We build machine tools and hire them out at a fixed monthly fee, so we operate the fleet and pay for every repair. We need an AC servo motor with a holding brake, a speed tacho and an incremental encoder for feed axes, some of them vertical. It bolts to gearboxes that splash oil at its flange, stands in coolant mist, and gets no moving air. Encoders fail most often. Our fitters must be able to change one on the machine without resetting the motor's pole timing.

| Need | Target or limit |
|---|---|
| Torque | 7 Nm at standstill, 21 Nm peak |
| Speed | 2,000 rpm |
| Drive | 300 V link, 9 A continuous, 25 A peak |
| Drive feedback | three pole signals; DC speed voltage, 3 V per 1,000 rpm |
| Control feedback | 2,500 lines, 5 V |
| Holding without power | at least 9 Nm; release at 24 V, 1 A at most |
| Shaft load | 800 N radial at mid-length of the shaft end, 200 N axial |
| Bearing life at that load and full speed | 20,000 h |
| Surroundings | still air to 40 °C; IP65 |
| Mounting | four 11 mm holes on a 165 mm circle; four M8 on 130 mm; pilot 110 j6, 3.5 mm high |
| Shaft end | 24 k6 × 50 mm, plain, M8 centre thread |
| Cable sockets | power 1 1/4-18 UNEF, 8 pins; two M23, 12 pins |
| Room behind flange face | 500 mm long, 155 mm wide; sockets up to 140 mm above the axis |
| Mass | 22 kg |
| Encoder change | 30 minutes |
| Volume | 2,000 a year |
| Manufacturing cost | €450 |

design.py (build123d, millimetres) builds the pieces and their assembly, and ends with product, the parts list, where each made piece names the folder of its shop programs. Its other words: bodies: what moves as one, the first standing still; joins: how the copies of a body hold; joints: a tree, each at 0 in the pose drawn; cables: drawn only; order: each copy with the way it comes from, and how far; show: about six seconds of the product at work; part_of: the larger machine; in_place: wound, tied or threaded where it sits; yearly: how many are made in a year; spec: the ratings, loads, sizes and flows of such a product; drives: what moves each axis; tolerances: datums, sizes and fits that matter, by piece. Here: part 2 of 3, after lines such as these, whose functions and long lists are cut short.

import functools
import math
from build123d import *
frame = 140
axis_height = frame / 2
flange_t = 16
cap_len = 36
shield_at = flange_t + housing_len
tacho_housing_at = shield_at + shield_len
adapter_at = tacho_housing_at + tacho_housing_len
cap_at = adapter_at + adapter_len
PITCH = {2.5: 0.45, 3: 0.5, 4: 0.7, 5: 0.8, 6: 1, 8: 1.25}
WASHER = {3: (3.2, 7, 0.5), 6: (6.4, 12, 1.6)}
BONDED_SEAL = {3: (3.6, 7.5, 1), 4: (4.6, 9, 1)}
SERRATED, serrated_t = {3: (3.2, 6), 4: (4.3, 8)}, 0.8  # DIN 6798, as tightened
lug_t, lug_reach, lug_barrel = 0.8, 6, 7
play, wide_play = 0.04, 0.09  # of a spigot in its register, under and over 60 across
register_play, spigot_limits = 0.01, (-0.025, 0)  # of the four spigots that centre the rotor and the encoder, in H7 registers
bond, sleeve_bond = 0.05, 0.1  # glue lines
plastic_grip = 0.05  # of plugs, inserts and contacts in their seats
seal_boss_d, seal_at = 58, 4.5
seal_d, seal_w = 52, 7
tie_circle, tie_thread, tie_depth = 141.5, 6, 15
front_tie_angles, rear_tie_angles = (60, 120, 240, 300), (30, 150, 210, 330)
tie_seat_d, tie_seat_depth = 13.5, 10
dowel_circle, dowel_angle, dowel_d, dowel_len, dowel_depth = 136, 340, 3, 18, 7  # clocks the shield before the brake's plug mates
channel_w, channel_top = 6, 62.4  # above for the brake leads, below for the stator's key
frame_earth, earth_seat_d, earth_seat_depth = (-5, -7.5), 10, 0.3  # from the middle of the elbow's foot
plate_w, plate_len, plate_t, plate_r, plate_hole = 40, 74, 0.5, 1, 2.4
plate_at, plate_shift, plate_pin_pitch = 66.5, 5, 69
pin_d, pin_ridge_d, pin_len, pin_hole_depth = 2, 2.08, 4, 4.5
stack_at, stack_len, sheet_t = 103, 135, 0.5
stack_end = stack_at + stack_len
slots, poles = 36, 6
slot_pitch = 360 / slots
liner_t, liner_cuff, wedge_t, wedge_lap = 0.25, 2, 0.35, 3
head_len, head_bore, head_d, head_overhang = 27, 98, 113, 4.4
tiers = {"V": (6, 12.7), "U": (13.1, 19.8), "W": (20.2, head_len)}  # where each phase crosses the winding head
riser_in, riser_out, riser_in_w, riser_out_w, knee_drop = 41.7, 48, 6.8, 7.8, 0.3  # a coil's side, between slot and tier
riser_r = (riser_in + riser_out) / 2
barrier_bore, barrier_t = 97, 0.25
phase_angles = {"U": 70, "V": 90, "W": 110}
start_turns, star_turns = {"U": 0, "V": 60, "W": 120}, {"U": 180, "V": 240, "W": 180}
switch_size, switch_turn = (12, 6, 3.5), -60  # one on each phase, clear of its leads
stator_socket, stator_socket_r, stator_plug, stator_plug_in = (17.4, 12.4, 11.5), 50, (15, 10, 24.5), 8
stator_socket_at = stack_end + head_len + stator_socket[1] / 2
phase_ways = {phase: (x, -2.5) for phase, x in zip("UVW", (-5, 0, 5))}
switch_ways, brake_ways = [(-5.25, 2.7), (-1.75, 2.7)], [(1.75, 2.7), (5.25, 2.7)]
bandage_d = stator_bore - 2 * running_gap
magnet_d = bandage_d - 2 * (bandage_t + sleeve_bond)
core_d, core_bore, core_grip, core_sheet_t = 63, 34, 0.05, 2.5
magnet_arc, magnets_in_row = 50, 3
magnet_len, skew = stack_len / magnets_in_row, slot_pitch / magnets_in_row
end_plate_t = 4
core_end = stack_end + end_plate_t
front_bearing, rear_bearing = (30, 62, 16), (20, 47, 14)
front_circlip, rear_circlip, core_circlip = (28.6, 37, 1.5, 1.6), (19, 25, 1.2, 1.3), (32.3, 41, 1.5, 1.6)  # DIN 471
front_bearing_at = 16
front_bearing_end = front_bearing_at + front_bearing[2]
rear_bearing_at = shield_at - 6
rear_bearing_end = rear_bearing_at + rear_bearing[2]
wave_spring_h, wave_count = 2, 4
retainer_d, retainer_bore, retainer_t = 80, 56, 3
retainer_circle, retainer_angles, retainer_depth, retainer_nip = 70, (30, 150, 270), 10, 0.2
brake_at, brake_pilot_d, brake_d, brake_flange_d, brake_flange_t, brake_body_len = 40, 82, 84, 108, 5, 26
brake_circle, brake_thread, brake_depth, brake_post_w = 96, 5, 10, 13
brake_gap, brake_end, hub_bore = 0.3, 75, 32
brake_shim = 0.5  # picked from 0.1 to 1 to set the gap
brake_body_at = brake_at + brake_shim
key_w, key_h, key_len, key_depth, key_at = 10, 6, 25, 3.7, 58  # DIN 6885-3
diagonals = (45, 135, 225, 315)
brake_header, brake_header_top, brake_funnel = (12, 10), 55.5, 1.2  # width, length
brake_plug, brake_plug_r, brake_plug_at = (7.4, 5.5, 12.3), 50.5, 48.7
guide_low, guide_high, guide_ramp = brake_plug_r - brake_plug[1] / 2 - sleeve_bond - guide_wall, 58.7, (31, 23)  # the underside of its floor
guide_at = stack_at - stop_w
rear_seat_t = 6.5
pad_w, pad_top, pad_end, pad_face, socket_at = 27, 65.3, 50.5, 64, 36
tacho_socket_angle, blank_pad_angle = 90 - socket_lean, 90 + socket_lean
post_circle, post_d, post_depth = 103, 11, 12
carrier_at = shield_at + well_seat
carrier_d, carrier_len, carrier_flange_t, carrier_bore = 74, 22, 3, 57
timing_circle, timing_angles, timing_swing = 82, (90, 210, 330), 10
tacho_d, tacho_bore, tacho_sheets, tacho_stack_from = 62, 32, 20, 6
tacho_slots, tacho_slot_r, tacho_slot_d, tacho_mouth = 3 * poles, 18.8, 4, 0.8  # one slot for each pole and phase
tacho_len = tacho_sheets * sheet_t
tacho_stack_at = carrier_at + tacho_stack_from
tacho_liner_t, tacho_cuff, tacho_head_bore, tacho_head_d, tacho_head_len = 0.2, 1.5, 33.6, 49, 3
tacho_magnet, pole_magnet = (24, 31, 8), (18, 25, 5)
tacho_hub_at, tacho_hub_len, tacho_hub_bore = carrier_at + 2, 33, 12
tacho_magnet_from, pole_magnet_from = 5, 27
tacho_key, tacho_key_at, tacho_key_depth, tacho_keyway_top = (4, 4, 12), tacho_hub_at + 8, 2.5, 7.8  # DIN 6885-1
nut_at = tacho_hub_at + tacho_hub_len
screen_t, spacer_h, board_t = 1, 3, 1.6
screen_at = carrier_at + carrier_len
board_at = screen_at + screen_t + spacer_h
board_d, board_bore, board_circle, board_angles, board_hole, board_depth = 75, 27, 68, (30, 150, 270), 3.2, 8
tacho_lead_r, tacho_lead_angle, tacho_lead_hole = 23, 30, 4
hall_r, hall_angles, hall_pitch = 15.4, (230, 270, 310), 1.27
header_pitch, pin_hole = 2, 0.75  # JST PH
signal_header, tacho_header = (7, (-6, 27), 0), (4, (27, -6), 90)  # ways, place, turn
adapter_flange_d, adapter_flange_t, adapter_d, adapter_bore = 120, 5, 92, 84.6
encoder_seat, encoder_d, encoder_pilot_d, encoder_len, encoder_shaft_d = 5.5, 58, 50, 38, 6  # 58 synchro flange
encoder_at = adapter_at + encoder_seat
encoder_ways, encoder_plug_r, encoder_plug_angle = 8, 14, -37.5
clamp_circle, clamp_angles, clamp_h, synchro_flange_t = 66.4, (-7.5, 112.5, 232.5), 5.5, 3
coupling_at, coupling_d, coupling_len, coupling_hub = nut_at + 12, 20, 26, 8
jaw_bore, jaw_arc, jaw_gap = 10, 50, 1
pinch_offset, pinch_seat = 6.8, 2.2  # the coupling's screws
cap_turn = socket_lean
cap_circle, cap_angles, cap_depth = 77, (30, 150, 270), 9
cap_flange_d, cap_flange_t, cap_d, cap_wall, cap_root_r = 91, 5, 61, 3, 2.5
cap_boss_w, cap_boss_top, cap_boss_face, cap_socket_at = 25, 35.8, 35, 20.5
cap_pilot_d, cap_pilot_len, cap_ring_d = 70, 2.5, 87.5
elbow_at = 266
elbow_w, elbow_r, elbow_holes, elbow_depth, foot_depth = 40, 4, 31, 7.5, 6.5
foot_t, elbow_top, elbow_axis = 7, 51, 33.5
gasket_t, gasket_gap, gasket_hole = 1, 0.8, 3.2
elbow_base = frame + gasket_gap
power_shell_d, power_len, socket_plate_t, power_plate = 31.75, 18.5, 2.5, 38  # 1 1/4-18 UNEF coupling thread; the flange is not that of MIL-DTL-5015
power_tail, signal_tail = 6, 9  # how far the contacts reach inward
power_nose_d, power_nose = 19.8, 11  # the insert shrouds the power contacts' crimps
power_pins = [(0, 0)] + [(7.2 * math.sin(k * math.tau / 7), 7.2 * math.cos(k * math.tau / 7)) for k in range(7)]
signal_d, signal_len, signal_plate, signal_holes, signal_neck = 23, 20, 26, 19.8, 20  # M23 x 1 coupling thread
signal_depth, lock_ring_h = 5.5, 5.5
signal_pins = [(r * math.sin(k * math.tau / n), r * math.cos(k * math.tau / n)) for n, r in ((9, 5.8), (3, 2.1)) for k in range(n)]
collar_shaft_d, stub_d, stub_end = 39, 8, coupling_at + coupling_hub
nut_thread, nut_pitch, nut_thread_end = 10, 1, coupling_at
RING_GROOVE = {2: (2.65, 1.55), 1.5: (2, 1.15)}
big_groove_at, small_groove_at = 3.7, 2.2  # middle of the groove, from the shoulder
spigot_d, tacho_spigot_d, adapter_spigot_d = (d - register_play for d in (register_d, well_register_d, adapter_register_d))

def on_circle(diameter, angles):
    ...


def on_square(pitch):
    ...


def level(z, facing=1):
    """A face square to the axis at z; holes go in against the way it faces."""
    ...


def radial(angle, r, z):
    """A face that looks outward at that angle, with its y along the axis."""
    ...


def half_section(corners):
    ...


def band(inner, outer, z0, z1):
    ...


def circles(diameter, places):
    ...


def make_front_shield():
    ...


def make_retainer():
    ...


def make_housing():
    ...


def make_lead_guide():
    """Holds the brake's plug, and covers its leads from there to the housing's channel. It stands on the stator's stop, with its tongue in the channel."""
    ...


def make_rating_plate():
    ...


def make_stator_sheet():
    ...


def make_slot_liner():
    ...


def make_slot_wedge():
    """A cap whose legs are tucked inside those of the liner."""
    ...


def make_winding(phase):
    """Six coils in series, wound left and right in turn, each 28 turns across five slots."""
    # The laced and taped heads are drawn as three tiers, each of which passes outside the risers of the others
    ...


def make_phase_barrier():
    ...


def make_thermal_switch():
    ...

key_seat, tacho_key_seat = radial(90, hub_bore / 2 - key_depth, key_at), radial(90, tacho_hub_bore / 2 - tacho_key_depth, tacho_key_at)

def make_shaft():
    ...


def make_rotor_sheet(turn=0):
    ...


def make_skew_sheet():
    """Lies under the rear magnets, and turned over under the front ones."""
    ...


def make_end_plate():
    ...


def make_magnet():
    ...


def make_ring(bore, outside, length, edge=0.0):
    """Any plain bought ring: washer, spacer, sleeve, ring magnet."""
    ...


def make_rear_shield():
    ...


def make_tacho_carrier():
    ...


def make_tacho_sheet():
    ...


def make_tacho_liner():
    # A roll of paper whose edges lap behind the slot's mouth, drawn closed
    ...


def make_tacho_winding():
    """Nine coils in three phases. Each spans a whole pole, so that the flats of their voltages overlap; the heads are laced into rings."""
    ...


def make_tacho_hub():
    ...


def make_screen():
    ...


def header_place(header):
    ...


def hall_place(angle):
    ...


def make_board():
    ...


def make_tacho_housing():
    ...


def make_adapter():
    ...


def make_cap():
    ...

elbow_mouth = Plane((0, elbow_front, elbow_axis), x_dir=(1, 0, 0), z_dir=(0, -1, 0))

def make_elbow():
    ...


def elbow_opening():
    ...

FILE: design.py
def make_gasket(side, corner, opening, holes, hole):
    with BuildPart() as gasket:
        with BuildSketch():
            RectangleRounded(side, side, corner)
            add(opening, mode=Mode.SUBTRACT)
            with Locations(on_square(holes)):
                Circle(hole / 2, mode=Mode.SUBTRACT)
        extrude(amount=gasket_t)
    return gasket.part


def make_elbow_gasket():
    return make_gasket(elbow_w, elbow_r, elbow_opening(), elbow_holes, gasket_hole)


# ---- Bought parts
def make_screw(thread, length):
    """ISO 4762."""
    head_d, key = {2.5: (4.5, 2), 3: (5.5, 2.5), 4: (7, 3), 5: (8.5, 4), 6: (10, 5)}[thread]
    with BuildPart() as screw:
        revolve(half_section([(0, -length), (thread, -length, "C", min(0.12 * thread, 0.6)), (thread, 0), (head_d, 0), (head_d, thread, "C", thread / 10), (0, thread)]), Axis.Z)
        with BuildSketch(level(thread)):
            RegularPolygon(key / 2, 6, major_radius=False)
        extrude(amount=-0.55 * thread, mode=Mode.SUBTRACT)
    return screw.part


def make_button_screw(length):
    """ISO 7380, M3."""
    with BuildPart() as screw:
        revolve(half_section([(0, -length), (3, -length, "C", 0.35), (3, 0), (5.7, 0), (5.7, 0.25), (5.2, 0.65), (4.1, 1.25), (2.6, 1.65), (0, 1.65)]), Axis.Z)
        with BuildSketch(level(1.65)):
            RegularPolygon(1, 6, major_radius=False)
        extrude(amount=-1.1, mode=Mode.SUBTRACT)
    return screw.part


def make_spring_pin():
    """ISO 8752, as it sits in its hole."""
    with BuildPart() as pin:
        revolve(half_section([(1.8, 0), (dowel_d + 0.05, 0, "C", 0.4), (dowel_d + 0.05, dowel_len, "C", 0.4), (1.8, dowel_len)]), Axis.Z)
    return pin.part


def make_nut():
    with BuildPart() as nut:
        with BuildSketch():
            RegularPolygon(8, 6, major_radius=False)
        extrude(amount=11.4)
        revolve(half_section([(nut_thread, 0), (16, 0), (18.6, 1), (18.6, 7.4), (16, 8.4), (15, 8.4), (15, 11.4, "C", 1.1), (nut_thread, 11.4)]), Axis.Z, mode=Mode.INTERSECT)
    return nut.part


def make_drive_pin():
    with BuildPart() as pin:
        revolve(half_section([(0, -pin_len), (pin_ridge_d, -pin_len, "C", 0.3), (pin_ridge_d, 0), (3.5, 0), (3.5, 1.2, "R", 1), (0, 1.2)]), Axis.Z)
    return pin.part


def make_key(width, height, length):
    with BuildPart() as key:
        with BuildSketch():
            SlotOverall(length - 0.1, width - 0.02, rotation=90)
        extrude(amount=height)
    return key.part


def ball_track(bore, outside, width, room=0.0):
    """The ring that a bearing's balls sweep, sunk into the inner raceway."""
    ball = 0.28 * (outside - bore)
    with BuildPart() as track:
        with Locations((0, 0, width / 2)):
            Torus((bore + 0.32 * (outside - bore) + ball) / 2 - 0.8, ball / 2 + room)
    return track.part


def make_inner_ring(bore, outside, width):
    with BuildPart() as ring:
        add(make_ring(bore, bore + 0.32 * (outside - bore), width, 0.8))
        add(ball_track(bore, outside, width, 0.02), mode=Mode.SUBTRACT)
    return ring.part


def make_outer_ring(bore, outside, width):
    """With the balls and both seals."""
    lip, rim = bore + 0.32 * (outside - bore) + 0.2, outside - 0.32 * (outside - bore)
    with BuildPart() as ring:
        revolve(half_section([(lip, 0.3), (rim, 0.3), (rim, 0), (outside, 0, "C", 0.8), (outside, width, "C", 0.8), (rim, width), (rim, width - 0.3), (lip, width - 0.3)]), Axis.Z)
        add(ball_track(bore, outside, width))
    return ring.part


def make_circlip(bore, outside, thickness):
    with BuildPart() as clip:
        with BuildSketch():
            with Locations((0, -0.8)):
                Circle(outside / 2 - 0.6)
            with Locations(on_circle(bore + 4, (90 - 220 / bore * 1.8, 90 + 220 / bore * 1.8))):
                Circle(2.2)
                Circle(1, mode=Mode.SUBTRACT)
            Circle(bore / 2, mode=Mode.SUBTRACT)
            Rectangle(3, outside, align=(Align.CENTER, Align.MIN), mode=Mode.SUBTRACT)
        extrude(amount=thickness)
    return clip.part


def make_wave_spring():
    """Its waves are drawn a tenth into the ring and the shoulder that they press on."""
    strip, angles = 0.5, range(0, 360, 15)
    heights = [(wave_spring_h - strip + 0.2) / 2 * (1 + math.cos(math.radians(wave_count * a))) - 0.1 for a in angles]
    rims = [Edge.make_spline([(*p, h) for p, h in zip(on_circle(d, angles), heights)], periodic=True, parameters=list(range(len(angles) + 1))) for d in (39.5, 46.5)]
    with BuildPart() as spring:
        add(Solid.extrude(Face.make_surface_from_curves(*rims), (0, 0, strip)))
    return spring.part


def make_seal():
    """DIN 3760, with its open side toward the machine's oil."""
    lip = front_bearing[0] - 0.4
    with BuildPart() as seal:
        revolve(half_section([(seal_d + 0.25, 0), (seal_d + 0.25, seal_w, "C", 0.7), (lip + 3, seal_w), (lip, 2), (lip + 2, 0.8), (lip + 8, 0.8, "R", 1),
                              (lip + 8, 4.5), (seal_d - 4, 4.5), (seal_d - 3.5, 0)]), Axis.Z)
        with Locations((0, 0, 2.6)):  # garter spring
            Torus(lip / 2 + 4.3, 0.9)
    return seal.part


def make_o_ring(bore, cord):
    with BuildPart() as ring:
        Torus((bore + cord) / 2, cord / 2)
    return ring.part


def make_brake_body():
    with BuildPart() as body:
        revolve(half_section([(48, 0), (78.5, 0), (78.5, -3), (brake_pilot_d - wide_play, -3, "C", 0.4), (brake_pilot_d - wide_play, 0), (brake_flange_d, 0, "C", 0.5),
                              (brake_flange_d, brake_flange_t, "C", 0.5), (brake_d, brake_flange_t), (brake_d, brake_body_len), (74, brake_body_len),
                              (74, brake_body_len - 1.5), (58, brake_body_len - 1.5), (58, brake_body_len), (48, brake_body_len)]), Axis.Z)
        extrude(circles(5.5, on_circle(brake_circle, diagonals)), brake_flange_t, mode=Mode.SUBTRACT)
        with Locations((0, brake_header_top, brake_flange_t)):  # the header, which floats enough to find its plug
            Box(brake_header[0], brake_header_top - brake_d / 2 + 1, brake_header[1], align=(Align.CENTER, Align.MAX, Align.MIN))
        with Locations((0, brake_plug_r, brake_flange_t + 2)):
            add(plug_room(*brake_plug[:2], brake_header[1] - 2, brake_funnel), mode=Mode.SUBTRACT)
    return body.part


def make_brake_armature():
    """Armature, flat spring and hub. The hub lies between the front bearing and the shaft's collar."""
    nose, face, end = front_bearing_end - brake_body_at, brake_body_len + brake_gap, brake_end - brake_body_at
    with BuildPart() as armature:
        revolve(half_section([(hub_bore, nose, "C", 0.5), (41, nose), (41, 0), (45, 2), (45, face), (brake_d, face), (brake_d, face + 4), (62, face + 4),
                              (62, face + 4.7), (72, face + 4.7), (72, end, "C", 0.5), (hub_bore, end, "C", 0.7)]), Axis.Z)
        with Locations((0, 0, nose)):
            Box(key_w + 0.02, hub_bore / 2 + key_h - key_depth + 0.2, end - nose, align=(Align.CENTER, Align.MIN, Align.MIN), mode=Mode.SUBTRACT)
    return armature.part


pinch_place = radial(270, pinch_seat, coupling_hub / 2).location * Pos(pinch_offset, 0)


def make_coupling_hub(bore):
    """Two jaws with tapered tips, which find their way into the spider."""
    tip = coupling_len - coupling_hub - jaw_gap
    with BuildPart() as jaw:
        revolve(Rot(0, 0, -jaw_arc / 2) * band(jaw_bore, coupling_d, coupling_hub, tip), Axis.Z, jaw_arc)
        chamfer(jaw.edges().group_by(Axis.Z)[-1].filter_by(GeomType.LINE), 1.5)
    with BuildPart() as hub:
        revolve(half_section([(bore, 0, "C", 0.3), (coupling_d, 0, "C", 0.5), (coupling_d, coupling_hub), (bore, coupling_hub)]), Axis.Z)
        with PolarLocations(0, 2, 90):
            add(jaw.part)
        with Locations((coupling_d / 2, 0, coupling_hub / 2)):  # slit
            Box(coupling_d, 0.8, coupling_hub, mode=Mode.SUBTRACT)
        with Locations(pinch_place):
            Cylinder(2.4, 10, align=(Align.CENTER, Align.CENTER, Align.MIN), mode=Mode.SUBTRACT)
            Hole(1.4, pinch_seat)
            Hole(1.25, 10)
    return hub.part


def make_spider():
    """Its four legs are squeezed between the jaws, so that there is no backlash."""
    low, high, leg = coupling_hub + jaw_gap, coupling_len - coupling_hub - jaw_gap, 90 - jaw_arc + 1
    with BuildPart() as spider:
        revolve(band(5, jaw_bore - 0.2, low, high), Axis.Z)
        for angle in diagonals:
            revolve(Rot(0, 0, angle - leg / 2) * band(jaw_bore - 1, coupling_d - 0.4, low, high), Axis.Z, leg)
    return spider.part


encoder_plug_seat = Rot(0, 0, encoder_plug_angle) * Pos(encoder_plug_r, 0, encoder_len - 4.5) * Rot(0, 0, 90)


def make_encoder():
    with BuildPart() as encoder:
        revolve(half_section([(encoder_shaft_d + 0.1, -4), (encoder_pilot_d - play, -4, "C", 0.5), (encoder_pilot_d - play, 0), (encoder_d, 0), (encoder_d, synchro_flange_t),
                              (52, synchro_flange_t), (52, 6), (encoder_d, 6), (encoder_d, 31, "C", 1), (48, 31), (48, encoder_len, "R", 2), (0, encoder_len),
                              (0, 20), (encoder_shaft_d + 0.1, 20)]), Axis.Z)
        add(encoder_plug_seat * plug_room(*jst_face(encoder_ways)), mode=Mode.SUBTRACT)
    return encoder.part


def make_encoder_shaft():
    with BuildPart() as shaft:
        revolve(half_section([(0, -14), (encoder_shaft_d - play / 2, -14, "C", 0.4), (encoder_shaft_d - play / 2, 19.9), (0, 19.9)]), Axis.Z)
    return shaft.part


def make_synchro_clamp():
    """Its lip lands on the encoder's flange just before its foot lands on the seat."""
    lip = synchro_flange_t - 0.04
    with BuildPart() as clamp:
        revolve(half_section([(3.2, 0), (8, 0), (8, lip), (12, lip), (12, clamp_h), (3.2, clamp_h)]), Axis.Z)
        split(bisect_by=Plane.YZ.offset(4.2), keep=Keep.BOTTOM)
    return clamp.part


def make_bush(bore, shank, length, collar, height):
    """Keeps leads off the edge of a hole."""
    with BuildPart() as bush:
        revolve(half_section([(bore, -length), (shank, -length), (shank, 0), (collar, 0), (collar, height), (bore, height)]), Axis.Z)
    return bush.part


def make_hall_switch():
    with BuildPart() as switch:
        with Locations((0, 0, 3.9)):
            Box(4.1, 1.5, 3.1)
        with Locations((0, 0, 0)), GridLocations(hall_pitch, 0, 3, 1):
            Box(0.45, 0.4, 5)
    return switch.part


def jst_face(ways):
    return (ways + 0.5) * header_pitch, 3.5


def plug_room(width, height, depth=6, funnel=0):
    with BuildPart() as room:
        Box(width, height, depth, align=(Align.CENTER, Align.CENTER, Align.MIN))
        with Locations((0, height / 2 + 0.25, 0)):  # keyway
            Box(2, 1, depth, align=(Align.CENTER, Align.CENTER, Align.MIN))
        if funnel:
            with BuildSketch(level(depth, -1)):
                Rectangle(width + 2 * funnel, height + 2 * funnel)
            extrude(amount=funnel, taper=45)
    return room.part


def make_header(ways):
    with BuildPart() as header:
        Box((ways + 1) * header_pitch, 4.5, 6, align=(Align.CENTER, Align.CENTER, Align.MIN))
        with Locations((0, 0, 1.5)):
            add(plug_room(*jst_face(ways)), mode=Mode.SUBTRACT)
        with GridLocations(header_pitch, 0, ways, 1):
            Box(0.5, 0.5, 3.4, align=(Align.CENTER, Align.CENTER, Align.MAX))
    return header.part


def make_stator_socket():
    with BuildPart() as socket:
        Box(*stator_socket, align=(Align.CENTER, Align.CENTER, Align.MIN))
        with Locations((0, 0, stator_socket[2] - stator_plug_in)):
            add(plug_room(*stator_plug[:2], stator_plug_in, 0.8), mode=Mode.SUBTRACT)
    return socket.part


def make_plug(width, height, length=6.5):
    with BuildPart() as plug:
        Box(width, height + plastic_grip, length, align=(Align.CENTER, Align.CENTER, Align.MIN))
        with Locations((0, height / 2 + 0.15, 0)):  # key
            Box(1.8, 0.6, length, align=(Align.CENTER, Align.CENTER, Align.MIN))
    return plug.part


def make_earth_lug():
    """Ring terminal with its barrel bent up."""
    with BuildPart() as lug:
        with BuildSketch():
            Circle(4)
            Rectangle(8, 3.6, align=(Align.MIN, Align.CENTER))
            Circle(2.15, mode=Mode.SUBTRACT)
        extrude(amount=lug_t)
        with Locations((lug_reach, 0, 0)):
            Cylinder(1.9, lug_barrel, align=(Align.CENTER, Align.CENTER, Align.MIN))
    return lug.part


def make_power_socket():
    with BuildPart() as socket:
        with BuildSketch():
            RectangleRounded(power_plate, power_plate, 3.5)
            with Locations(on_square(elbow_holes)):
                Circle(1.6, mode=Mode.SUBTRACT)
        extrude(amount=socket_plate_t)
        revolve(half_section([(0, -8), (25, -8, "C", 0.5), (25, 1), (power_shell_d - 2, 1), (power_shell_d - 2, 4.5), (power_shell_d, 5.5),
                              (power_shell_d, power_len, "C", 0.6), (0, power_len)]), Axis.Z)
        revolve(half_section([(0, -8), (22, -8), (22, 5), (28.5, 5), (28.5, power_len), (0, power_len)]), Axis.Z, mode=Mode.SUBTRACT)
        with Locations((0, -13.7, 10.5)):  # key
            Box(1.5, 1.6, 12)
    return socket.part


def signal_shell(collar, tail):
    """The M23 shell: collar lists the corners between its face and its thread, tail is how far it reaches inward."""
    return half_section([(16.5, -tail), *collar, (signal_d, 8.5), (signal_d, signal_len, "C", 0.5), (20.5, signal_len), (20.5, 9), (16.5, 9)])


def make_tacho_socket():
    with BuildPart() as socket:
        revolve(signal_shell([(19, -7), (19, 1), (20.5, 1), (20.5, 8.5)], 7), Axis.Z)
        with BuildSketch():
            RectangleRounded(signal_plate, signal_plate, 2)
            Circle(9, mode=Mode.SUBTRACT)
            with Locations(on_square(signal_holes)):
                Circle(1.35, mode=Mode.SUBTRACT)
        extrude(amount=socket_plate_t)
        with Locations((0, -signal_d / 2, signal_len)):  # key slot
            Box(2, 4, 5, mode=Mode.SUBTRACT)
    return socket.part


def make_encoder_socket():
    with BuildPart() as socket:
        revolve(signal_shell([(signal_neck, -7, "C", 0.6), (signal_neck, lock_ring_h), (24.5, lock_ring_h), (24.5, 7.5), (22, 7.5)], 7), Axis.Z)
        with Locations((0, signal_d / 2, signal_len)):  # key slot
            Box(2, 4, 5, mode=Mode.SUBTRACT)
    return socket.part


def make_lock_ring():
    """Seals the encoder socket and locks it with its key to the rear."""
    with BuildPart() as ring:
        revolve(half_section([(signal_neck, 0), (23.5, 0), (23.5, 2.5, "C", 0.4), (22.3, 2.5), (22.3, 3.3), (23.5, 3.3), (23.5, lock_ring_h), (signal_neck, lock_ring_h)]), Axis.Z)
    return ring.part


def make_insert(diameter, start, end, pins, pin):
    with BuildPart() as insert:
        with BuildSketch(level(start)):
            Circle((diameter + plastic_grip) / 2)
            with Locations(pins):
                Circle((pin - plastic_grip) / 2, mode=Mode.SUBTRACT)
        extrude(amount=end - start)
    return insert.part


def make_power_insert():
    with BuildPart() as insert:
        add(make_insert(22, -8, 5, power_pins, 2.4))
        extrude(level(-8) * circles(power_nose_d, [(0, 0)]), 8 - power_nose)
        extrude(level(-power_tail) * circles(2.8, power_pins), power_tail - power_nose, mode=Mode.SUBTRACT)  # ways for the leads
    return insert.part


def make_contact(diameter, start, end):
    with BuildPart() as contact:
        revolve(half_section([(0, start), (diameter, start), (diameter, end, "C", 0.3 * diameter), (0, end)]), Axis.Z)
    return contact.part


# ---- Places
def station(y, turn=0):
    """On the motor's axis, y behind the flange face."""
    return Plane((0, y, axis_height), x_dir=(-1, 0, 0), z_dir=(0, 1, 0)).location * Rot(0, 0, turn)


def round_axis(y, diameter, angles):
    return [station(y, a) * Pos(diameter / 2, 0) for a in angles]


flip = Rot(180, 0, 0)
sheet_count, row_sheets = round(stack_len / sheet_t), round(magnet_len / core_sheet_t)
stack_middle = stack_at + stack_len / 2
slot_angles = [(k + 0.5) * slot_pitch for k in range(slots)]
magnet_places = [(row, pole * 360 / poles + (row - 1) * skew) for pole in range(poles) for row in range(magnets_in_row)]  # skewed in steps
head_places = (station(stack_at) * flip, station(stack_end))
barrier_heights = [(tiers[lower][1] + tiers[upper][0] - barrier_t) / 2 for lower, upper in ("VU", "UW")]
knee_tops = {phase: stack_end + high - knee_drop for phase, (_, high) in tiers.items()}
stator_socket_place = Pos(0, stator_socket_at, axis_height + stator_socket_r)
stator_plug_place = stator_socket_place * Pos(0, 0, stator_socket[2] - stator_plug_in)
brake_plug_place = station(brake_plug_at) * Pos(0, brake_plug_r)
hub_places = (station(coupling_at), station(coupling_at + coupling_len, 90) * flip)
elbow_place = Pos(0, elbow_at, elbow_base)
power_place = elbow_place * elbow_mouth.offset(gasket_gap).location
earth_place = Pos(0, elbow_at, frame - earth_seat_depth) * Pos(frame_earth)
tacho_socket_place = station(shield_at) * radial(tacho_socket_angle, pad_face + gasket_gap, socket_at).location
encoder_socket_place = station(cap_at, cap_turn) * radial(90, cap_boss_face, cap_socket_at).location
plate_place = Pos(-plate_shift, plate_at, frame)
board_top = station(board_at + board_t)
squeeze = Pos(0, 0, -(gasket_t + gasket_gap) / 2)

if __name__ == "__main__":
    stator_sheet, rotor_sheet, skew_sheet, tacho_sheet = make_stator_sheet(), make_rotor_sheet(), make_skew_sheet(), make_tacho_sheet()
    barrier, switch, tacho_liner = make_phase_barrier(), make_thermal_switch(), make_tacho_liner()
    head_sleeve = make_ring(head_d + 2 * bond, head_d + 2 * (bond + barrier_t), head_len - liner_cuff)
    liner, wedge, magnet, end_plate, gasket = make_slot_liner(), make_slot_wedge(), make_magnet(), make_end_plate(), make_elbow_gasket()
    m6x20, m5x12, m4x60, m4x12 = make_screw(6, 20), make_screw(5, 12), make_screw(4, 60), make_screw(4, 12)
    m3x12, m3x10, m2x8 = make_screw(3, 12), make_screw(3, 10), make_screw(2.5, 8)
    washer, bonded_seal = ({thread: make_ring(*size) for thread, size in table.items()} for table in (WASHER, BONDED_SEAL))
    button14, button10, shim = make_button_screw(14), make_button_screw(10), make_ring(5.1, 10, brake_shim)
    serrated = {thread: make_ring(*size, serrated_t) for thread, size in SERRATED.items()}
    spacer, clamp, hall, drive_pin = make_ring(3.2, 6, spacer_h), make_synchro_clamp(), make_hall_switch(), make_drive_pin()
    shield_ring = make_o_ring(spigot_d - 2 * RING_GROOVE[2][1], 2)
    power_contact, signal_contact = make_contact(2.4, -power_tail, 12), make_contact(1, -signal_tail, 17.5)
    signal_insert = make_insert(16.5, -7, 9, signal_pins, 1)
    signal_places = (tacho_socket_place, encoder_socket_place)
    front_seat_at, rear_seat_at, adapter_seat_at = tie_seat_depth, shield_at + rear_seat_t, adapter_at + adapter_flange_t
    assembly = Compound(children=[
        station(flange_t) * make_housing(),  # Housing-1
        station(0) * make_front_shield(),  # Front shield-1
        station(shield_at) * make_rear_shield(),  # Rear shield-1
        station(tacho_housing_at) * make_tacho_housing(),  # Tacho housing-1
        station(adapter_at) * make_adapter(),  # Encoder adapter-1
        station(cap_at, cap_turn) * make_cap(),  # Encoder cap-1
        elbow_place * make_elbow(),  # Power elbow-1
        plate_place * make_rating_plate(),  # Rating plate-1
        *[plate_place * Pos(0, side * plate_pin_pitch / 2, plate_t) * drive_pin for side in (-1, 1)],  # Drive pin
        *[station(stack_at + k * sheet_t) * stator_sheet for k in range(sheet_count)],  # Stator sheet
        *[station(stack_middle, a) * liner for a in slot_angles],  # Slot liner
        *[station(stack_middle, a) * wedge for a in slot_angles],  # Slot wedge
        station(stack_middle, phase_angles["U"]) * make_winding("U"),  # Winding U-1
        station(stack_middle, phase_angles["V"]) * make_winding("V"),  # Winding V-1
        station(stack_middle, phase_angles["W"]) * make_winding("W"),  # Winding W-1
        *[place * Pos(0, 0, h) * barrier for h in barrier_heights for place in head_places],  # Phase barrier
        *[place * Pos(0, 0, liner_cuff) * head_sleeve for place in head_places],  # Head sleeve
        *[station(knee_tops[phase], a + switch_turn) * Pos(riser_r, 0) * switch for phase, a in phase_angles.items()],  # Thermal switch
        stator_socket_place * make_stator_socket(),  # Stator socket-1
        stator_plug_place * make_plug(*stator_plug),  # Stator plug-1
        station(guide_at) * make_lead_guide(),  # Lead guide-1
        brake_plug_place * make_plug(*brake_plug),  # Brake plug-1
        station(flange_t + dowel_depth - dowel_len, dowel_angle) * Pos(dowel_circle / 2, 0) * make_spring_pin(),  # Shield pin-1
        station(0) * make_shaft(),  # Shaft-1
        *[station(stack_at + (k + 1) * core_sheet_t) * Rot(0, 180, 0) * skew_sheet for k in range(row_sheets)],  # Skew sheet
        *[station(stack_at + magnet_len + k * core_sheet_t) * rotor_sheet for k in range(row_sheets)],  # Rotor sheet
        *[station(stack_at + 2 * magnet_len + k * core_sheet_t) * skew_sheet for k in range(row_sheets)],  # Skew sheet
        *[place * end_plate for place in head_places],  # End plate
        *[station(stack_at + row * magnet_len, a) * magnet for row, a in magnet_places],  # Magnet
        station(stack_at - end_plate_t + 0.5) * make_ring(magnet_d + 2 * sleeve_bond, bandage_d, stack_len + 2 * end_plate_t - 1),  # Bandage-1
        station(0) * key_seat.location * make_key(key_w, key_h, key_len),  # Key-1
        station(0) * tacho_key_seat.location * make_key(*tacho_key),  # Tacho key-1
        station(front_bearing_at) * make_inner_ring(*front_bearing),  # Front bearing inner-1
        station(front_bearing_at) * make_outer_ring(*front_bearing),  # Front bearing outer-1
        station(rear_bearing_at) * make_inner_ring(*rear_bearing),  # Rear bearing inner-1
        station(rear_bearing_at) * make_outer_ring(*rear_bearing),  # Rear bearing outer-1
        station(front_bearing_at - front_circlip[2]) * make_circlip(*front_circlip[:3]),  # Front circlip-1
        station(rear_bearing_end) * make_circlip(*rear_circlip[:3]),  # Rear circlip-1
        station(core_end) * make_circlip(*core_circlip[:3]),  # Core circlip-1
        station(rear_bearing_end) * make_wave_spring(),  # Wave spring-1
        station(seal_at) * make_seal(),  # Shaft seal-1
        station(front_bearing_end) * make_retainer(),  # Bearing retainer-1
        *[p * m4x12 for p in round_axis(front_bearing_end + retainer_t, retainer_circle, retainer_angles)],  # Retainer screw
        *[p * shim for p in round_axis(brake_at, brake_circle, diagonals)],  # Brake shim
        station(brake_body_at) * make_brake_body(),  # Brake body-1
        station(brake_body_at) * make_brake_armature(),  # Brake armature-1
        *[p * m5x12 for p in round_axis(brake_body_at + brake_flange_t, brake_circle, diagonals)],  # Brake screw
        *[station(y) * shield_ring for y in (flange_t + big_groove_at, shield_at - big_groove_at)],  # Shield O-ring

        *[p * flip * washer[6] for p in round_axis(front_seat_at, tie_circle, front_tie_angles)],  # Shield washer
        *[p * washer[6] for p in round_axis(rear_seat_at, tie_circle, rear_tie_angles)],  # Shield washer
        *[p * flip * m6x20 for p in round_axis(front_seat_at - WASHER[6][2], tie_circle, front_tie_angles)],  # Shield screw
        *[p * m6x20 for p in round_axis(rear_seat_at + WASHER[6][2], tie_circle, rear_tie_angles)],  # Shield screw
        *[place * squeeze * gasket for place in (elbow_place, power_place)],  # Elbow gasket
        *[elbow_place * Pos(x, y, foot_t) * serrated[3] for x, y in on_square(elbow_holes)],  # Elbow washer
        *[elbow_place * Pos(x, y, foot_t + serrated_t) * button14 for x, y in on_square(elbow_holes)],  # Elbow screw
        *[earth_place * Pos(0, 0, z) * serrated[4] for z in (0, serrated_t + lug_t)],  # Earth washer
        earth_place * Pos(0, 0, serrated_t) * make_earth_lug(),  # Earth lug-1
        earth_place * Pos(0, 0, 2 * serrated_t + lug_t) * make_screw(4, 8),  # Earth screw-1
        power_place * make_power_socket(),  # Power socket-1
        power_place * make_power_insert(),  # Power insert-1
        *[power_place * Pos(p) * power_contact for p in power_pins],  # Power contact
        *[power_place * Pos(x, y, socket_plate_t) * button10 for x, y in on_square(elbow_holes)],  # Power socket screw
        station(tacho_hub_at, 90) * make_tacho_hub(),  # Tacho hub-1
        station(tacho_hub_at + tacho_magnet_from) * make_ring(*tacho_magnet, 0.5),  # Tacho magnet-1
        station(tacho_hub_at + pole_magnet_from) * make_ring(*pole_magnet, 0.5),  # Pole magnet-1
        station(nut_at) * make_nut(),  # Tacho nut-1
        station(carrier_at) * make_tacho_carrier(),  # Tacho carrier-1
        *[station(tacho_stack_at + k * sheet_t) * tacho_sheet for k in range(tacho_sheets)],  # Tacho sheet
        *[p * tacho_liner for p in round_axis(tacho_stack_at - tacho_cuff, 2 * tacho_slot_r, range(0, 360, 360 // tacho_slots))],  # Tacho liner
        station(tacho_stack_at + tacho_len / 2) * make_tacho_winding(),  # Tacho winding-1
        *[p * washer[3] for p in round_axis(carrier_at + carrier_flange_t, timing_circle, timing_angles)],  # Timing washer
        *[p * m3x10 for p in round_axis(carrier_at + carrier_flange_t + WASHER[3][2], timing_circle, timing_angles)],  # Timing screw
        station(screen_at) * make_screen(),  # Magnetic screen-1
        *[p * spacer for p in round_axis(screen_at + screen_t, board_circle, board_angles)],  # Board spacer
        station(screen_at + screen_t, tacho_lead_angle) * Pos(tacho_lead_r, 0) * make_bush(3.1, tacho_lead_hole - 0.1, screen_t + 0.5, 5.6, spacer_h),  # Lead bush-1
        station(board_at) * make_board(),  # Sensor board-1
        *[board_top * hall_place(a) * hall for a in hall_angles],  # Hall switch
        board_top * header_place(signal_header) * make_header(signal_header[0]),  # Signal header-1
        board_top * header_place(signal_header) * Pos(0, 0, 1.5) * make_plug(*jst_face(signal_header[0])),  # Signal plug-1
        board_top * header_place(tacho_header) * make_header(tacho_header[0]),  # Tacho header-1
        board_top * header_place(tacho_header) * Pos(0, 0, 1.5) * make_plug(*jst_face(tacho_header[0])),  # Tacho plug-1
        *[p * m3x12 for p in round_axis(board_at + board_t, board_circle, board_angles)],  # Board screw
        tacho_socket_place * squeeze * make_gasket(signal_plate, 2, circles(signal_neck, [(0, 0)]), signal_holes, 2.7),  # Tacho socket gasket-1
        tacho_socket_place * make_tacho_socket(),  # Tacho socket-1
        *[tacho_socket_place * Pos(x, y, socket_plate_t) * m2x8 for x, y in on_square(signal_holes)],  # Tacho socket screw
        encoder_socket_place * make_encoder_socket(),  # Encoder socket-1
        encoder_socket_place * make_lock_ring(),  # Encoder socket ring-1
        tacho_socket_place * signal_insert,  # Tacho insert-1
        encoder_socket_place * signal_insert,  # Encoder insert-1
        *[tacho_socket_place * Pos(p) * signal_contact for p in signal_pins],  # Tacho contact
        *[encoder_socket_place * Pos(p) * signal_contact for p in signal_pins],  # Encoder contact
        station(tacho_housing_at - small_groove_at) * make_o_ring(tacho_spigot_d - 2 * RING_GROOVE[1.5][1], 1.5),  # Tacho housing O-ring-1
        station(adapter_at - small_groove_at) * make_o_ring(adapter_spigot_d - 2 * RING_GROOVE[1.5][1], 1.5),  # Adapter O-ring-1
        *[p * bonded_seal[4] for p in round_axis(adapter_seat_at, post_circle, diagonals)],  # Through washer
        *[p * m4x60 for p in round_axis(adapter_seat_at + BONDED_SEAL[4][2], post_circle, diagonals)],  # Through screw
        hub_places[0] * make_coupling_hub(stub_d),  # Coupling hub-1
        hub_places[0] * make_spider(),  # Coupling spider-1
        hub_places[1] * make_coupling_hub(encoder_shaft_d),  # Encoder hub-1
        *[place * pinch_place * m2x8 for place in hub_places],  # Coupling screw
        station(encoder_at) * make_encoder(),  # Encoder-1
        station(encoder_at) * make_encoder_shaft(),  # Encoder shaft-1
        station(encoder_at) * encoder_plug_seat * make_plug(*jst_face(encoder_ways)),  # Encoder plug-1
        *[p * clamp for p in round_axis(encoder_at, clamp_circle, clamp_angles)],  # Synchro clamp
        *[p * m3x10 for p in round_axis(encoder_at + clamp_h, clamp_circle, clamp_angles)],  # Clamp screw
        station(cap_at + RING_GROOVE[1.5][1] / 2) * make_o_ring(cap_ring_d - RING_GROOVE[1.5][0], 1.5),  # Cap O-ring-1
        *[p * bonded_seal[3] for p in round_axis(cap_at + cap_flange_t, cap_circle, [a + cap_turn for a in cap_angles])],  # Cap washer
        *[p * m3x12 for p in round_axis(cap_at + cap_flange_t + BONDED_SEAL[3][2], cap_circle, [a + cap_turn for a in cap_angles])],  # Cap screw
    ])


# ---- The product
def copies(name, count, first=1):
    return [f"{name}-{k}" for k in range(first, first + count)]


def made(name, material, finish, **more):
    return {name: {"folder": name.lower().replace(" ", "_"), "material": material, "finish": finish, **more}}


def bought(what, material, finish, **more):
    return {"bought": what, "material": material, "finish": finish, **more}


def screws(size, finish="blackened steel"):
    return {"bought": f"ISO4762 {size}", "finish": finish}


def fit(diameter, z, limits):
    """A round face as drawn, held to limits that count from its nominal size."""
    return {"at": [diameter / 2, 0, z], "size": [round(round(diameter) + limit - diameter, 3) for limit in limits]}


def spigot_fit(diameter, groove, cord):
    """The lands on both sides of an O-ring's groove."""
    return [fit(diameter, groove + side * (RING_GROOVE[cord][0] + 1) / 2, spigot_limits) for side in (-1, 1)]


def put(names, way, travel):
    return {"put": [names] if isinstance(names, str) else names, "from": list(way), "travel": travel}


def stacked(names):
    """Sheets laid one on the other, front to rear."""
    return [{"put": names[:1]}] + [put(name, REAR, 2) for name in names[1:]]


def outward(angle):
    return (-math.cos(math.radians(angle)), 0, math.sin(math.radians(angle)))


def spot(r, angle, y):
    x, _, z = outward(angle)
    return (r * x, y, axis_height + r * z)


def point(place, x, y, z):
    return tuple((place * Pos(x, y, z)).position)


def cable(d, colour, *way):
    return {"d": d, "finish": f"{colour} rubber", "through": [["frame", list(at), list(heading)] for at, heading in way]}


def along(angle):
    """Round the axis, toward larger angles."""
    return outward(angle + 90)


def into_socket(way):
    """Up into the stator's socket."""
    return point(stator_socket_place, *way, 0), UP


def elbow_lead(d, colour, way, pin):
    """Up from the stator's plug, and forward to a contact of the power socket."""
    start, end = point(stator_plug_place, *way, stator_plug[2]), point(power_place, *power_pins[pin], -power_tail)
    bend = min(start[1] - end[1] - power_nose, end[2] - start[2] - 5)
    return cable(d, colour, (start, UP), ((start[0], start[1], end[2] - bend), UP), ((end[0], start[1] - bend, end[2]), FRONT), (end, FRONT))


def knee(phase, phase_turns, rise=0):
    """Where a phase's start or end leaves the rear head, on the knee of a coil."""
    return spot(riser_r, phase_angles[phase] + phase_turns[phase], knee_tops[phase] + rise)


def on_switch(phase, side, rise=0):
    return spot(riser_r, phase_angles[phase] + switch_turn + 3 * side, knee_tops[phase] + switch_size[2] + rise)


def hop(d, colour, start, end):
    """From one knee or switch on the rear head, over the risers in a half circle, to the next."""
    top = max(start[1], end[1]) + 1
    first, last = Vector(start[0], top, start[2]), Vector(end[0], top, end[2])
    across = last - first
    return cable(d, colour, (start, REAR), (first, REAR), (first + across / 2 + Vector(REAR) * across.length / 2, across.normalized()), (last, FRONT), (end, FRONT))


def into_plug(start, header, offset=0):
    """Rearward from start, over in a half circle, and down into a plug on the board."""
    end = Vector(point(board_top * header_place(header), offset, 0, 8))
    start = Vector(start[0], end.Y, start[2])
    across = end - start
    return [(tuple(start), REAR), (tuple(start + across / 2 + Vector(REAR) * across.length / 2), tuple(across.normalized())), (tuple(end), FRONT)]


def brake_lead(side, way):
    """From the brake's plug up the guide, along the housing's channel, and round the side of the stator's socket."""
    run, beside = axis_height + channel_top - 1.2, 17 + 1.2 * side
    end = into_socket(way)
    (x, y, z), _ = end
    return cable(1.5, "blue", (point(brake_plug_place, -side, 0, brake_plug[2]), REAR), ((side, guide_at - guide_ramp[0] + 1, axis_height + 55.5), (0, 0.5, 0.9)),
                 ((side, guide_at - guide_ramp[1], run), REAR), ((side, stack_at, run), REAR), ((side, stack_end + 4, run), REAR),
                 ((beside, y - 8, z + 8), REAR), ((beside, y, z), DOWN), (((beside + x) / 2, y, z - (beside - x) / 2), (-1, 0, 0)), end)


def tacho_lead(way, colour):
    """From the ring of the tacho winding through screen and board."""
    start = point(station(tacho_stack_at + tacho_len + tacho_cuff + 0.1 + tacho_head_len, tacho_lead_angle) * Pos(tacho_lead_r, 0), *on_square(1.3)[way], 0)
    return cable(1.1, colour, (start, REAR), *into_plug(start, tacho_header, (way - 1.5) * header_pitch))


def encoder_lead():
    """One turn of slack in the cap, so that it can be lifted and the plug pulled."""
    socket, loop_y, socket_y = 90 + cap_turn, cap_at + cap_len - 9, cap_at + cap_socket_at
    loop = [(spot(r, socket + a, loop_y), along(socket + a)) for r, a in ((17, -70), (21, -10), (21, 40), (21, 90))]
    return cable(2.6, "grey", (point(station(encoder_at) * encoder_plug_seat, 0, 0, 6.5), REAR), *loop, (spot(17, socket + 135, loop_y - 4), along(socket + 170)),
                 (spot(2, socket + 180, socket_y), outward(socket)), (point(encoder_socket_place, 0, 0, -signal_tail), outward(socket)))


REAR, FRONT, UP, DOWN = (0, 1, 0), (0, -1, 0), (0, 0, 1), (0, 0, -1)
BLACK = "#1c1c1c paint"
BRAKE = "permanent-magnet holding brake 11 Nm, 24 V 0.8 A, with varistor and 2-way blind-mate header"
ENCODER = "incremental encoder, 58 synchro flange, 2500 lines, 5 V 100 mA, to 100 C, with 8-way header"
POWER_SOCKET = "power receptacle, 38 flange with holes 31 apart, 1 1/4-18 UNEF, 8 crimp pins, the earth pin bonded to the shell, 600 V 23 A"
TACHO_SOCKET = "M23 signal receptacle with square flange, 12 pins"
ENCODER_SOCKET = "M23 signal receptacle with M20x1.5 stub and seal, 12 pins"
FRONT_BEARING = "ball bearing 6206-2RS, 30 x 62 x 16"
WIRE = "enamelled copper wire 1.12 mm, class F, 6 coils of 28 turns, taped and varnished"
PINCH_THREAD = [{"male": False, "d": 2.5, "pitch": PITCH[2.5], "from": [pinch_offset, 0.4, coupling_hub / 2], "to": [pinch_offset, 7, coupling_hub / 2]}]
stator_sheets, tacho_stack, tacho_liners = copies("Stator sheet", sheet_count), copies("Tacho sheet", tacho_sheets), copies("Tacho liner", tacho_slots)
rotor_sheets = copies("Skew sheet", row_sheets) + copies("Rotor sheet", row_sheets) + copies("Skew sheet", row_sheets, row_sheets + 1)
liners, wedges, magnets = copies("Slot liner", slots), copies("Slot wedge", slots), copies("Magnet", len(magnet_places))
behind_head = stator_socket_at + phase_ways["U"][1]  # where the phase leads run
circlips = ["Front circlip-1", "Rear circlip-1", "Core circlip-1"]
windings = [f"Winding {phase}-1" for phase in phase_angles]
phase_in_slot = [next(f"Winding {p}-1" for p, a in phase_angles.items() if round(angle - a + slot_pitch / 2) % 60 in (0, 10)) for angle in slot_angles]


def wound(phase):
    """The inserter draws a phase's coils into their slots together with their wedges."""
    name = f"Winding {phase}-1"
    return [put([w for w, winding in zip(wedges, phase_in_slot) if winding == name], REAR, stack_len + 30), {"put": [name], "in_place": "wound"}]


product = {
    "name": "Brushless AC servo motor, 140 frame, with brake, tacho and encoder",
    "yearly": 2000,
    "part_of": "machine tool feed axis",
    "pieces": {
        **made("Housing", "aluminium 6063-T6", BLACK),
        **made("Front shield", "aluminium A356", "aluminium"),  # its rim is painted black with the finished motor
        **made("Rear shield", "aluminium A356", BLACK),
        **made("Tacho housing", "aluminium 6061-T6", BLACK),
        **made("Encoder adapter", "aluminium A380", BLACK),
        **made("Encoder cap", "aluminium A380", BLACK),
        **made("Power elbow", "aluminium A380", BLACK),
        **made("Rating plate", "aluminium 1050-H14", "aluminium"),
        **made("Stator sheet", "electrical steel M400-50A", "steel"),
        **made("Shaft", "steel C45", "steel"),
        **made("Phase barrier", "PET", "#efe9d6 plastic"),  # polyester insulating film, varnished in as part of the class F system
        **made("Lead guide", "PBT-GF30 V0", "black plastic"),
        **made("Rotor sheet", "steel DC01", "steel"),
        **made("Skew sheet", "steel DC01", "steel"),
        **made("End plate", "stainless steel 303", "stainless steel"),
        **made("Bearing retainer", "mild steel S235", "zinc steel"),
        **made("Elbow gasket", "rubber NBR", "black rubber"),
        **made("Tacho hub", "free-cutting steel 11SMnPb30", "zinc steel"),
        **made("Tacho carrier", "aluminium 6061-T6", "aluminium"),
        **made("Tacho sheet", "electrical steel M400-50A", "steel"),
        **made("Magnetic screen", "galvanised steel DX51D", "zinc steel"),
        **made("Sensor board", "FR4", "green plastic"),
        "Slot liner": bought("slot liner, aramid paper 0.25 mm, class F", "aramid paper", "#efe9d6 plastic", grams=1.2),
        "Slot wedge": bought("formed slot closure, aramid laminate 0.35 mm, class F", "aramid paper", "#c9b56a plastic", grams=0.4),
        "Head sleeve": bought("wound insulating tube, aramid paper 0.25 mm, class F", "aramid paper", "#efe9d6 plastic", grams=2),
        "Tacho liner": bought("rolled slot liner, aramid paper 0.2 mm, class F", "aramid paper", "#efe9d6 plastic", grams=0.03),
        "Winding U": bought(WIRE, "copper", "copper", grams=640),
        "Winding V": bought(WIRE, "copper", "copper", grams=590),
        "Winding W": bought(WIRE, "copper", "copper", grams=690),
        "Tacho winding": bought("enamelled copper wire 0.25 mm, 9 coils of 70 turns, varnished", "copper", "copper", grams=21),
        "Thermal switch": bought("bimetal winding thermostat, opens at 145 C, 24 V 1 A", "steel", "white plastic", grams=2),
        "Magnet": bought("ferrite arc magnet Y30H-2, R39 x R31.5 x 45, 50 degrees", "ferrite", "#38383a plastic", grams=51),
        "Bandage": bought("glass-epoxy tube, 78.8 x 0.3", "glass-epoxy", "#c9b56a plastic", grams=20),
        "Tacho magnet": bought("bonded SmCo ring magnet 31 x 24 x 8, six radial poles, Br 0.38 T, -0.04 %/K, to 120 C", "bonded samarium cobalt", "#38383a plastic", grams=14),
        "Pole magnet": bought("ferrite ring magnet 25 x 18 x 5, six poles", "ferrite", "#38383a plastic", grams=6),
        "Key": bought("parallel key DIN 6885-3, 10 x 6 x 25", "steel", "steel"),
        "Tacho key": bought("parallel key DIN 6885-1, 4 x 4 x 12", "steel", "steel"),
        "Shield pin": bought("spring pin ISO 8752, 3 x 18", "spring steel", "blackened steel"),
        "Front bearing inner": bought(FRONT_BEARING, "bearing steel", "steel", grams=60),
        "Front bearing outer": bought(FRONT_BEARING, "bearing steel", "steel", grams=140),
        "Rear bearing inner": {"bought": "BEARING 6204"},
        "Rear bearing outer": {"bought": "BEARING 6204"},
        "Front circlip": bought("circlip DIN 471, 30 x 1.5", "spring steel", "blackened steel", flexible=True),
        "Rear circlip": bought("circlip DIN 471, 20 x 1.2", "spring steel", "blackened steel", flexible=True),
        "Core circlip": bought("circlip DIN 471, 34 x 1.5", "spring steel", "blackened steel", flexible=True),
        "Wave spring": bought("wave spring washer for a 47 bearing, free height 3.2, 150 N", "spring steel", "steel", flexible=True),
        "Shaft seal": bought("radial shaft seal DIN 3760, 30 x 52 x 7, FKM", "rubber FKM", "black rubber", grams=15),
        "Brake shim": bought("shim ring DIN 988, 5 x 10 x 0.5", "steel", "steel"),
        "Brake body": bought(BRAKE, "steel", "zinc steel", grams=800),
        "Brake armature": bought(BRAKE, "steel", "steel", grams=400),
        "Coupling hub": bought("clamping hub for a backlash-free jaw coupling, size 9, bore 8", "aluminium", "aluminium", threads=PINCH_THREAD),
        "Encoder hub": bought("clamping hub for a backlash-free jaw coupling, size 9, bore 6", "aluminium", "aluminium", threads=PINCH_THREAD),
        "Coupling spider": bought("spider for a backlash-free jaw coupling, size 9, 92 Shore A, 0.13 radial offset, to 120 C", "TPU", "yellow rubber"),
        "Encoder": bought(ENCODER, "aluminium", "aluminium", grams=230),
        "Encoder shaft": bought(ENCODER, "stainless steel", "stainless steel"),
        "Synchro clamp": bought("synchro clamp for 58 encoders, M3", "steel", "zinc steel"),
        "Hall switch": bought("bipolar Hall latch A1220LUA, 15 V 4 mA", "epoxy", "black plastic", grams=0.1),
        "Signal header": bought("JST PH header, 7 ways", "PA6", "white plastic"),
        "Signal plug": bought("JST PH plug, 7 ways", "PA6", "white plastic"),
        "Tacho header": bought("JST PH header, 4 ways", "PA6", "white plastic"),
        "Tacho plug": bought("JST PH plug, 4 ways", "PA6", "white plastic"),
        "Encoder plug": bought("JST PH plug, 8 ways", "PA6", "white plastic"),
        "Board spacer": bought("spacer 3.2 x 6 x 3", "brass", "nickel"),
        "Stator socket": bought("keyed hybrid socket, 3 ways 25 A and 4 ways 5 A, 600 V", "PBT-GF30 V0", "white plastic", grams=6),
        "Stator plug": bought("keyed hybrid plug, 3 ways 25 A and 4 ways 5 A, 600 V", "PBT-GF30 V0", "white plastic", grams=8),
        "Brake plug": bought("keyed blind-mate plug, 2 ways, 5 A", "PBT-GF30 V0", "white plastic"),
        "Lead bush": bought("insulating bush 3.1 x 3.9, with collar", "PA6", "white plastic"),
        "Power socket": bought(POWER_SOCKET, "aluminium", "#b5ab98 nickel", grams=35),
        "Power insert": bought(POWER_SOCKET, "PBT-GF30 V0", "black plastic"),
        "Power contact": bought(POWER_SOCKET, "brass", "silver"),
        "Tacho socket": bought(TACHO_SOCKET, "brass", "nickel"),
        "Tacho insert": bought(TACHO_SOCKET, "PBT-GF30 V0", "black plastic"),
        "Tacho contact": bought(TACHO_SOCKET, "brass", "gold"),
        "Encoder socket": bought(ENCODER_SOCKET, "brass", "nickel", threads=[{"male": True, "d": signal_neck, "pitch": 1.5, "from": [0, 0, lock_ring_h], "to": [0, 0, -7]}]),
        "Encoder socket ring": bought(ENCODER_SOCKET, "brass", "blackened steel"),
        "Encoder insert": bought(ENCODER_SOCKET, "PBT-GF30 V0", "black plastic"),
        "Encoder contact": bought(ENCODER_SOCKET, "brass", "gold"),
        "Tacho socket gasket": bought("flange gasket for M23 receptacles", "rubber NBR", "black rubber"),
        "Earth lug": bought("ring terminal M4, 1.5 mm2, angled", "copper", "tin"),
        "Drive pin": bought("round-head grooved pin ISO 8746, 2 x 4", "steel", "zinc steel"),
        "Shield O-ring": bought("O-ring 122 x 2", "rubber NBR", "black rubber"),
        "Tacho housing O-ring": bought("O-ring 113 x 1.5", "rubber NBR", "black rubber"),
        "Adapter O-ring": bought("O-ring 109 x 1.5", "rubber NBR", "black rubber"),
        "Cap O-ring": bought("O-ring 84 x 1.5", "rubber NBR", "black rubber"),  # stretched onto the inner wall of its groove
        "Shield screw": screws("M6x20"), "Brake screw": screws("M5x12"), "Retainer screw": screws("M4x12"), "Through screw": screws("M4x60"),
        "Earth screw": screws("M4x8", "zinc steel"), "Board screw": screws("M3x12"), "Clamp screw": screws("M3x10"),
        "Cap screw": screws("M3x12"), "Timing screw": screws("M3x10"), "Tacho socket screw": screws("M2.5x8"),
        "Coupling screw": screws("M2.5x8"),
        "Elbow screw": {"bought": "ISO7380 M3x14", "finish": "blackened steel"},
        "Elbow washer": bought("serrated lock washer DIN 6798, A 3.2", "spring steel", "blackened steel"),
        "Power socket screw": {"bought": "ISO7380 M3x10", "finish": "blackened steel"},
        "Shield washer": {"bought": "ISO7089 M6", "finish": "blackened steel"},
        "Through washer": bought("bonded sealing washer M4, 4.6 x 9 x 1", "steel", "blackened steel"),
        "Cap washer": bought("bonded sealing washer M3, 3.6 x 7.5 x 1", "steel", "blackened steel"),
        "Earth washer": bought("serrated lock washer DIN 6798, A 4.3", "spring steel", "zinc steel"),
        "Timing washer": {"bought": "ISO7089 M3"},
        "Tacho nut": {"bought": "ISO10511 M10x1"},
    },
    "bodies": {
        "frame": ["Housing-1"],
        "rotor": ["Shaft-1", *rotor_sheets, *copies("End plate", 2), *magnets, "Bandage-1", "Key-1", "Front bearing inner-1", "Rear bearing inner-1",
                  *circlips, "Brake armature-1", "Tacho hub-1", "Tacho key-1", "Tacho magnet-1", "Pole magnet-1", "Tacho nut-1",
                  "Coupling hub-1", "Coupling spider-1", "Encoder hub-1", *copies("Coupling screw", 2), "Encoder shaft-1"],
    },
    "joints": [{"name": "shaft", "type": "hinge", "on": "frame", "moves": "rotor", "at": [0, 0, axis_height], "axis": list(REAR)}],
    # All three windings drive all eighteen magnets; one of each is named
    "drives": [{"joint": "shaft", "by": ["Winding U-1", "Magnet-2"], "rated": 7, "peak": 21, "speed": 12000, "brake": True}],
    "joins": [
        *[[a, b, "weld"] for a, b in zip(stator_sheets, stator_sheets[1:])],  # four TIG seams along the stack
        [stator_sheets[sheet_count // 2], "Housing-1", "press"], [stator_sheets[sheet_count // 10], "Housing-1", "glue"], [rotor_sheets[0], "Shaft-1", "press"],
        *[[liner, stator_sheets[sheet_count // 2], "glue"] for liner in liners],
        *[[piece, winding, "glue"] for piece, winding in zip(liners + wedges, 2 * phase_in_slot)],
        # These are laced to the winding heads, and varnished with them
        *[[switch, winding, "glue"] for switch, winding in zip(copies("Thermal switch", 3), windings)],
        *[[piece, "Winding U-1", "glue"] for piece in (*copies("Phase barrier", 4), *copies("Head sleeve", 2))],
        ["Stator socket-1", "Winding W-1", "glue"],
        ["Lead guide-1", "Housing-1", "glue"], ["Brake plug-1", "Lead guide-1", "glue"], ["Shield pin-1", "Housing-1", "press"],
        *[[piece, "Shaft-1", "press"] for piece in (*copies("End plate", 2), "Front bearing inner-1", "Rear bearing inner-1")],
        # Each magnet is bonded to all the sheets under it and to the bandage; its middle sheet is named
        *[[m, rotor_sheets[int((row + 0.5) * magnet_len / core_sheet_t)], "glue"] for m, (row, _) in zip(magnets, magnet_places)],
        *[["Bandage-1", plate, "glue"] for plate in copies("End plate", 2)],
        *[[clip, "Shaft-1", "snap"] for clip in circlips],
        ["Shaft seal-1", "Front shield-1", "press"],
        # Both rings are magnetised on the hub, in a fixture that takes its keyway and centres a pole on it
        ["Tacho magnet-1", "Tacho hub-1", "glue"], ["Pole magnet-1", "Tacho hub-1", "glue"],
        # The tacho's sheets are bonded to each other before they are wound, and all of them to the carrier; the middle one is named
        *[[a, b, "glue"] for a, b in zip(tacho_stack, tacho_stack[1:])],
        *[[piece, tacho_stack[tacho_sheets // 2], "glue"] for piece in ("Tacho carrier-1", *tacho_liners)],
        ["Tacho winding-1", tacho_liners[0], "glue"],
        *[[piece, "Sensor board-1", "solder"] for piece in (*copies("Hall switch", 3), "Signal header-1", "Tacho header-1")],
        # Plugs catch on small ramps, and the sockets' inserts and contacts on clips
        ["Signal plug-1", "Signal header-1", "press"], ["Tacho plug-1", "Tacho header-1", "press"], ["Encoder plug-1", "Encoder-1", "press"],
        ["Stator plug-1", "Stator socket-1", "press"], ["Brake plug-1", "Brake body-1", "press"],
        *[[piece, f"{kind} insert-1", "press"] for kind, pins in (("Power", power_pins), ("Tacho", signal_pins), ("Encoder", signal_pins))
          for piece in (f"{kind} socket-1", *copies(f"{kind} contact", len(pins)))],
        ["Coupling hub-1", "Shaft-1", "clamp"], ["Encoder hub-1", "Encoder shaft-1", "clamp"],
        ["Coupling spider-1", "Coupling hub-1", "press"], ["Coupling spider-1", "Encoder hub-1", "press"],
        *[[c, "Encoder-1", "clamp"] for c in copies("Synchro clamp", 3)],
        *[[pin, "Housing-1", "press"] for pin in copies("Drive pin", 2)],
    ],
    # Supplies, all fused in the drive cabinet, whose stop circuit slows the motor, drops the brake and then cuts the inverter:
    #   inverter, 300 V link, 7.6 A, 23 A peak -> power socket -> 1.5 mm2 leads -> stator plug and socket -> windings U, V, W in star
    #   earth pin and socket shell -> one 1.5 mm2 lead -> lug on a bare seat of the housing -> four screws with serrated washers -> elbow
    #   24 V 0.8 A brake output -> power socket -> stator plug and socket -> two 0.5 mm2 leads along channel and guide -> brake plug -> brake coil
    #   24 V monitoring input -> power socket -> stator plug and socket -> the three thermal switches in series
    #   15 V 0.1 A -> tacho socket -> 7-core lead -> board, which returns three pole signals and is to return the speed voltage; tacho winding -> four leads -> board
    #   5 V 100 mA -> encoder socket -> 8-core lead -> encoder, which returns A, B and index
    # The leads in the elbow are 50 mm longer, so that it can lie aside while lug and plug are fitted; they are drawn short
    "cables": [
        *[elbow_lead(2.4, "black", phase_ways[phase], pin) for phase, pin in zip("UVW", (5, 4, 3))],
        *[elbow_lead(1.3, "white", way, pin) for way, pin in zip(switch_ways, (6, 7))],
        *[elbow_lead(1.5, "blue", way, pin) for way, pin in zip(brake_ways, (1, 2))],
        cable(2.4, "#9ab81e", (point(power_place, 0, 0, -power_tail), REAR), (point(power_place, 0, 0, -power_nose - 1), REAR),
              (point(elbow_place, 0, frame_earth[1], elbow_axis - 12), DOWN), (point(earth_place, lug_reach, 0, serrated_t + lug_barrel), DOWN)),  # earth
        # The windings' own wire, in glass sleeves
        cable(1.8, "black", (knee("U", start_turns), REAR), (spot(riser_r - 1, 78, behind_head - 1.5), (1, 0.5, 0.5)), into_socket(phase_ways["U"])),
        cable(1.8, "black", (knee("V", start_turns), REAR), (knee("V", start_turns, 9), REAR), (spot(riser_r - 1, 141, behind_head - 2.5), along(321)),
              (spot(riser_r - 2, 101, behind_head - 2.5), (-1, 0, 0.2)), into_socket(phase_ways["V"])),
        cable(1.8, "black", (knee("W", start_turns), REAR), *[(spot(riser_r - 1, a, behind_head + 3), along(a + 180)) for a in (220, 160)],
              (spot(riser_r - 2, 130, behind_head + 1), along(310)), (spot(riser_r - 1, 106, behind_head), (-1, 0, 0.2)), into_socket(phase_ways["W"])),
        *[hop(1.8, "black", knee(first, star_turns), knee(second, star_turns)) for first, second in ("UW", "WV")],  # star point
        *[brake_lead(side, way) for side, way in zip((1, -1), brake_ways)],
        cable(1.3, "white", (on_switch("U", -1), REAR), (on_switch("U", -1, 7), REAR), (spot(riser_r - 5, 20, stator_socket_at + 4), along(20)),
              (spot(riser_r - 5, 55, stator_socket_at + 4), along(55)), (spot(riser_r - 3, 80, stator_socket_at + 3), (1, 0, 0.3)), into_socket(switch_ways[1])),
        *[hop(1.3, "white", on_switch(first, 1), on_switch(second, -1)) for first, second in ("UV", "VW")],
        cable(1.3, "white", (on_switch("W", 1), REAR), (spot(riser_r, 61, stator_socket_at + 2.5), along(61)), (spot(riser_r + 1, 77, stator_socket_at + 2.5), (1, 0, 0)),
              into_socket(switch_ways[0])),
        *[tacho_lead(way, colour) for way, colour in enumerate(("red", "yellow", "blue", "white"))],  # three phases and the star point
        cable(3.2, "grey", (point(tacho_socket_place, 0, 0, -signal_tail), outward(tacho_socket_angle + 180)),
              *into_plug(spot(42.5, tacho_socket_angle, 0), signal_header)),
        encoder_lead(),
    ],
    "order": [
        {"group": "stator", "steps": [
            *stacked(stator_sheets),
            put(liners, REAR, stack_len + 5),
            *wound("V"),
            put("Phase barrier-1", FRONT, 5),
            put("Phase barrier-2", REAR, 5),
            *wound("U"),
            put("Phase barrier-3", FRONT, 5),
            put("Phase barrier-4", REAR, 5),
            *wound("W"),
            put("Head sleeve-1", FRONT, head_len),
            put("Head sleeve-2", REAR, head_len),
            put([*copies("Thermal switch", 3), "Stator socket-1"], REAR, 20)]},
        {"group": "lead guide", "steps": [{"put": ["Lead guide-1"]}, put("Brake plug-1", UP, 20)]},
        {"group": "rotor core", "steps": stacked(rotor_sheets)},  # on a mandrel, and made up to length with thin sheets
        {"group": "rotor", "steps": [
            {"put": ["Shaft-1"]},
            put("End plate-1", REAR, stub_end - stack_at + 6),
            put("@rotor core", REAR, stub_end - stack_at + 2),
            put("End plate-2", REAR, stub_end - stack_end + 2),
            put("Core circlip-1", REAR, stub_end - core_end + 2),
            *[put(m, outward(a), 15) for m, (_, a) in zip(magnets, magnet_places)],
            put("Bandage-1", REAR, 262),
            put(["Key-1", "Tacho key-1"], UP, 30),
            put(["Rear bearing inner-1", "Rear bearing outer-1"], REAR, 85),
            put("Rear circlip-1", REAR, 70)]},
        {"group": "drive end", "steps": [
            {"put": ["Front shield-1"]},
            put("Shield O-ring-1", REAR, 25),
            put(["Front bearing inner-1", "Front bearing outer-1"], REAR, 30),
            put("Bearing retainer-1", REAR, 15),
            put(copies("Retainer screw", 3), REAR, 35),
            put(copies("Brake shim", 4), REAR, 5),
            put(["Brake body-1", "Brake armature-1"], REAR, 15),
            put(copies("Brake screw", 4), REAR, 45),
            put("@rotor", REAR, 130),
            put("Front circlip-1", FRONT, 70),
            put("Shaft seal-1", FRONT, 65)]},
        {"group": "rear shield", "steps": [{"put": ["Rear shield-1"]}, put("Shield O-ring-2", FRONT, 10)]},
        {"group": "tacho rotor", "steps": [{"put": ["Tacho hub-1"]}, put("Tacho magnet-1", REAR, 30), put("Pole magnet-1", REAR, 10)]},
        {"group": "tacho core", "steps": [*stacked(tacho_stack), put(tacho_liners, REAR, tacho_len + 5), {"put": ["Tacho winding-1"], "in_place": "wound"}]},
        {"group": "tacho stator", "steps": [{"put": ["Tacho carrier-1"]}, put("@tacho core", REAR, 25)]},
        {"group": "board", "steps": [{"put": ["Sensor board-1"]}, put([*copies("Hall switch", 3), "Signal header-1", "Tacho header-1"], REAR, 10)]},
